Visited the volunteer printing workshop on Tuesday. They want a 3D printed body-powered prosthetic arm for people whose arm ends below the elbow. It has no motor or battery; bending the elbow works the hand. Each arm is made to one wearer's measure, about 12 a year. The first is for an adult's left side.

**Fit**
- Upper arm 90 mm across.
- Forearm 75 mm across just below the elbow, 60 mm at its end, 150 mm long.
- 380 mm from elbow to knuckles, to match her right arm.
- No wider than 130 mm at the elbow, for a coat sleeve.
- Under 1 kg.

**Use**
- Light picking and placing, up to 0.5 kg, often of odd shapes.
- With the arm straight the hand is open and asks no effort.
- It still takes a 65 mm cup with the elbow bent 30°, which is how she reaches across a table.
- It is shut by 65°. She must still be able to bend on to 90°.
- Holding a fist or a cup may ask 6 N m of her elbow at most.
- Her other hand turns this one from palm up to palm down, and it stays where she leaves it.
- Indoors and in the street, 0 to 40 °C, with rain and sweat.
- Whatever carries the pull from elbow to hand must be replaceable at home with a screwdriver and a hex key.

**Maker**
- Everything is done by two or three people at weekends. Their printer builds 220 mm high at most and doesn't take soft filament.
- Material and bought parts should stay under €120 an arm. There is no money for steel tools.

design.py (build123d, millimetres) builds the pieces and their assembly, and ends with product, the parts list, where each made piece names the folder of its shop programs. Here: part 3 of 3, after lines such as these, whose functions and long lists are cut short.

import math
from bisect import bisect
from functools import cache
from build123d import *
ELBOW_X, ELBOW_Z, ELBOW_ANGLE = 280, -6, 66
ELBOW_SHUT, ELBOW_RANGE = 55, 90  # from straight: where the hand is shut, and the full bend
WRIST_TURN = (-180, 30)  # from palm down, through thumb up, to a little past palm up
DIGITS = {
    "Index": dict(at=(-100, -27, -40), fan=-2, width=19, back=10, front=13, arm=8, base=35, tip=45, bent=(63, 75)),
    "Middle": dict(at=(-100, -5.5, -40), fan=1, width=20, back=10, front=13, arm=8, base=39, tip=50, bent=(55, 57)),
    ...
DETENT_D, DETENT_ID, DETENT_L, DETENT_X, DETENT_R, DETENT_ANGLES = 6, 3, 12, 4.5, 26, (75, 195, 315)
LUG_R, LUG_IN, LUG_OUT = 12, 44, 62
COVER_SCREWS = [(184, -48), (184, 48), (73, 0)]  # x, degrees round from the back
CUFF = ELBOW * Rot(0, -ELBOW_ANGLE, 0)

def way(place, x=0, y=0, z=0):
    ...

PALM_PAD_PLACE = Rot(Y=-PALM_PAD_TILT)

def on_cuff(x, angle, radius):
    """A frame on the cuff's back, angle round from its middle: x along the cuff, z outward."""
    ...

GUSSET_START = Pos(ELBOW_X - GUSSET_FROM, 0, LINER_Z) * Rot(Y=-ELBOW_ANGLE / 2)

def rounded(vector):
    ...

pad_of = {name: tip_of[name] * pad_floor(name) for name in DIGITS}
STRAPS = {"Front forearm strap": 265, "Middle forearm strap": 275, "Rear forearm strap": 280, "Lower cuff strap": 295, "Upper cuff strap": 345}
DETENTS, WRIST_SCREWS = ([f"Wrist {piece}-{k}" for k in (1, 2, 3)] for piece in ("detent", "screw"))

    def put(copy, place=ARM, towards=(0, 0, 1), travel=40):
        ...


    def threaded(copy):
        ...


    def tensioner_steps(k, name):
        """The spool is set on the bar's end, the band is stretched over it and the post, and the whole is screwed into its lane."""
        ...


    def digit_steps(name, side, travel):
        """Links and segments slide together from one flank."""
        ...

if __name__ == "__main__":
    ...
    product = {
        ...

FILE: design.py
        "order": [
            {"put": ["Palm-1"]},
            put("Palm pad-1", PALM_PAD_PLACE), threaded("Thumb cord tube-1"),
            put("Wrist spindle-1", towards=(1, 0, 0)), put(WRIST_SCREWS, towards=(1, 0, 0), travel=90), put("Wrist ring-1", towards=(1, 0, 0), travel=75),
            *(put(copy, Rot(X=angle), (0, 1, 0), 10) for copy, angle in zip(DETENTS, DETENT_ANGLES)),
            *digit_steps("Middle", 1, 48), *digit_steps("Ring", -1, 45), *digit_steps("Index", 1, 25), *digit_steps("Little", -1, 25), *digit_steps("Thumb", -1, 35),
            # The cords have no step of their own. They are threaded from the fingertips before the pads go in, led into the ribs' tubes
            # through the open wrist before the hand is plugged in, and tied to their spools with the elbow straight before the cover goes on
            *(put(f"{name} pad-1", pad_of[name], travel=8) for name in DIGITS),
            {"group": "shell", "steps": [
                {"put": ["Forearm-1"]}, threaded("Inner cord tube-1"), threaded("Outer cord tube-1"),
                put("Wrist pin nut-1", towards=(0, 0, -1), travel=15),
            ]},
            put("@shell", towards=(1, 0, 0), travel=80), put("Wrist pin-1", towards=(0, 0, -1), travel=20),
            put("Outer elbow link-1", towards=(0, -1, 0), travel=20),
            {"put": ["Cuff-1"], "path": [[0, LUG_IN - LUG_OUT - 2, 0], rounded(way(CUFF, 1) * 40)]},
            put("Inner elbow link-1", towards=(0, 1, 0), travel=20),
            *(step for k, name in enumerate(DIGITS, 1) for step in tensioner_steps(k, name)),
            put("Tensioner cover-1", CUFF, (0, 0, -1)),
            *(put(f"Cover screw-{k}", CUFF * on_cuff(x, angle, 0), travel=25) for k, (x, angle) in enumerate(COVER_SCREWS, 1)),
            {"group": "liner", "steps": [{"put": ["Forearm liner-1"]}, put("Gusset-1", GUSSET_START, (1, 0, 0), 10), put("Socket liner-1", towards=(-1, 0, 0), travel=10), put("Insert liner-1")]},
            put("@liner", travel=100),
            {"put": ["Forearm insert-1"], "path": [[8, 0, 0], [0, 0, 50]]}, put("Cuff liner-1", CUFF, (1, 0, 0), 180),
            *(threaded(f"{name}-1") for name in STRAPS),
        ],
        "show": [
            {"move": {"elbow squeeze": ELBOW_SHUT - ELBOW_ANGLE}, "seconds": 0.3}, {"move": {"elbow": -ELBOW_SHUT}, "seconds": 1.1},
            {"move": {"wrist": WRIST_TURN[0]}, "seconds": 1.1}, {"move": {"elbow": 0}, "seconds": 1.1},
            {"move": {"elbow squeeze": ELBOW_RANGE - ELBOW_ANGLE}, "seconds": 0.8}, {"move": {"elbow squeeze": 0}, "seconds": 0.6}, {"move": {"wrist": 0}, "seconds": 1.1},
        ],
        "stands": False, "mounted": ["Cuff-1"],  # it is worn, with cuff and forearm both strapped to the arm
        "spec": {"grams": 760},
    }
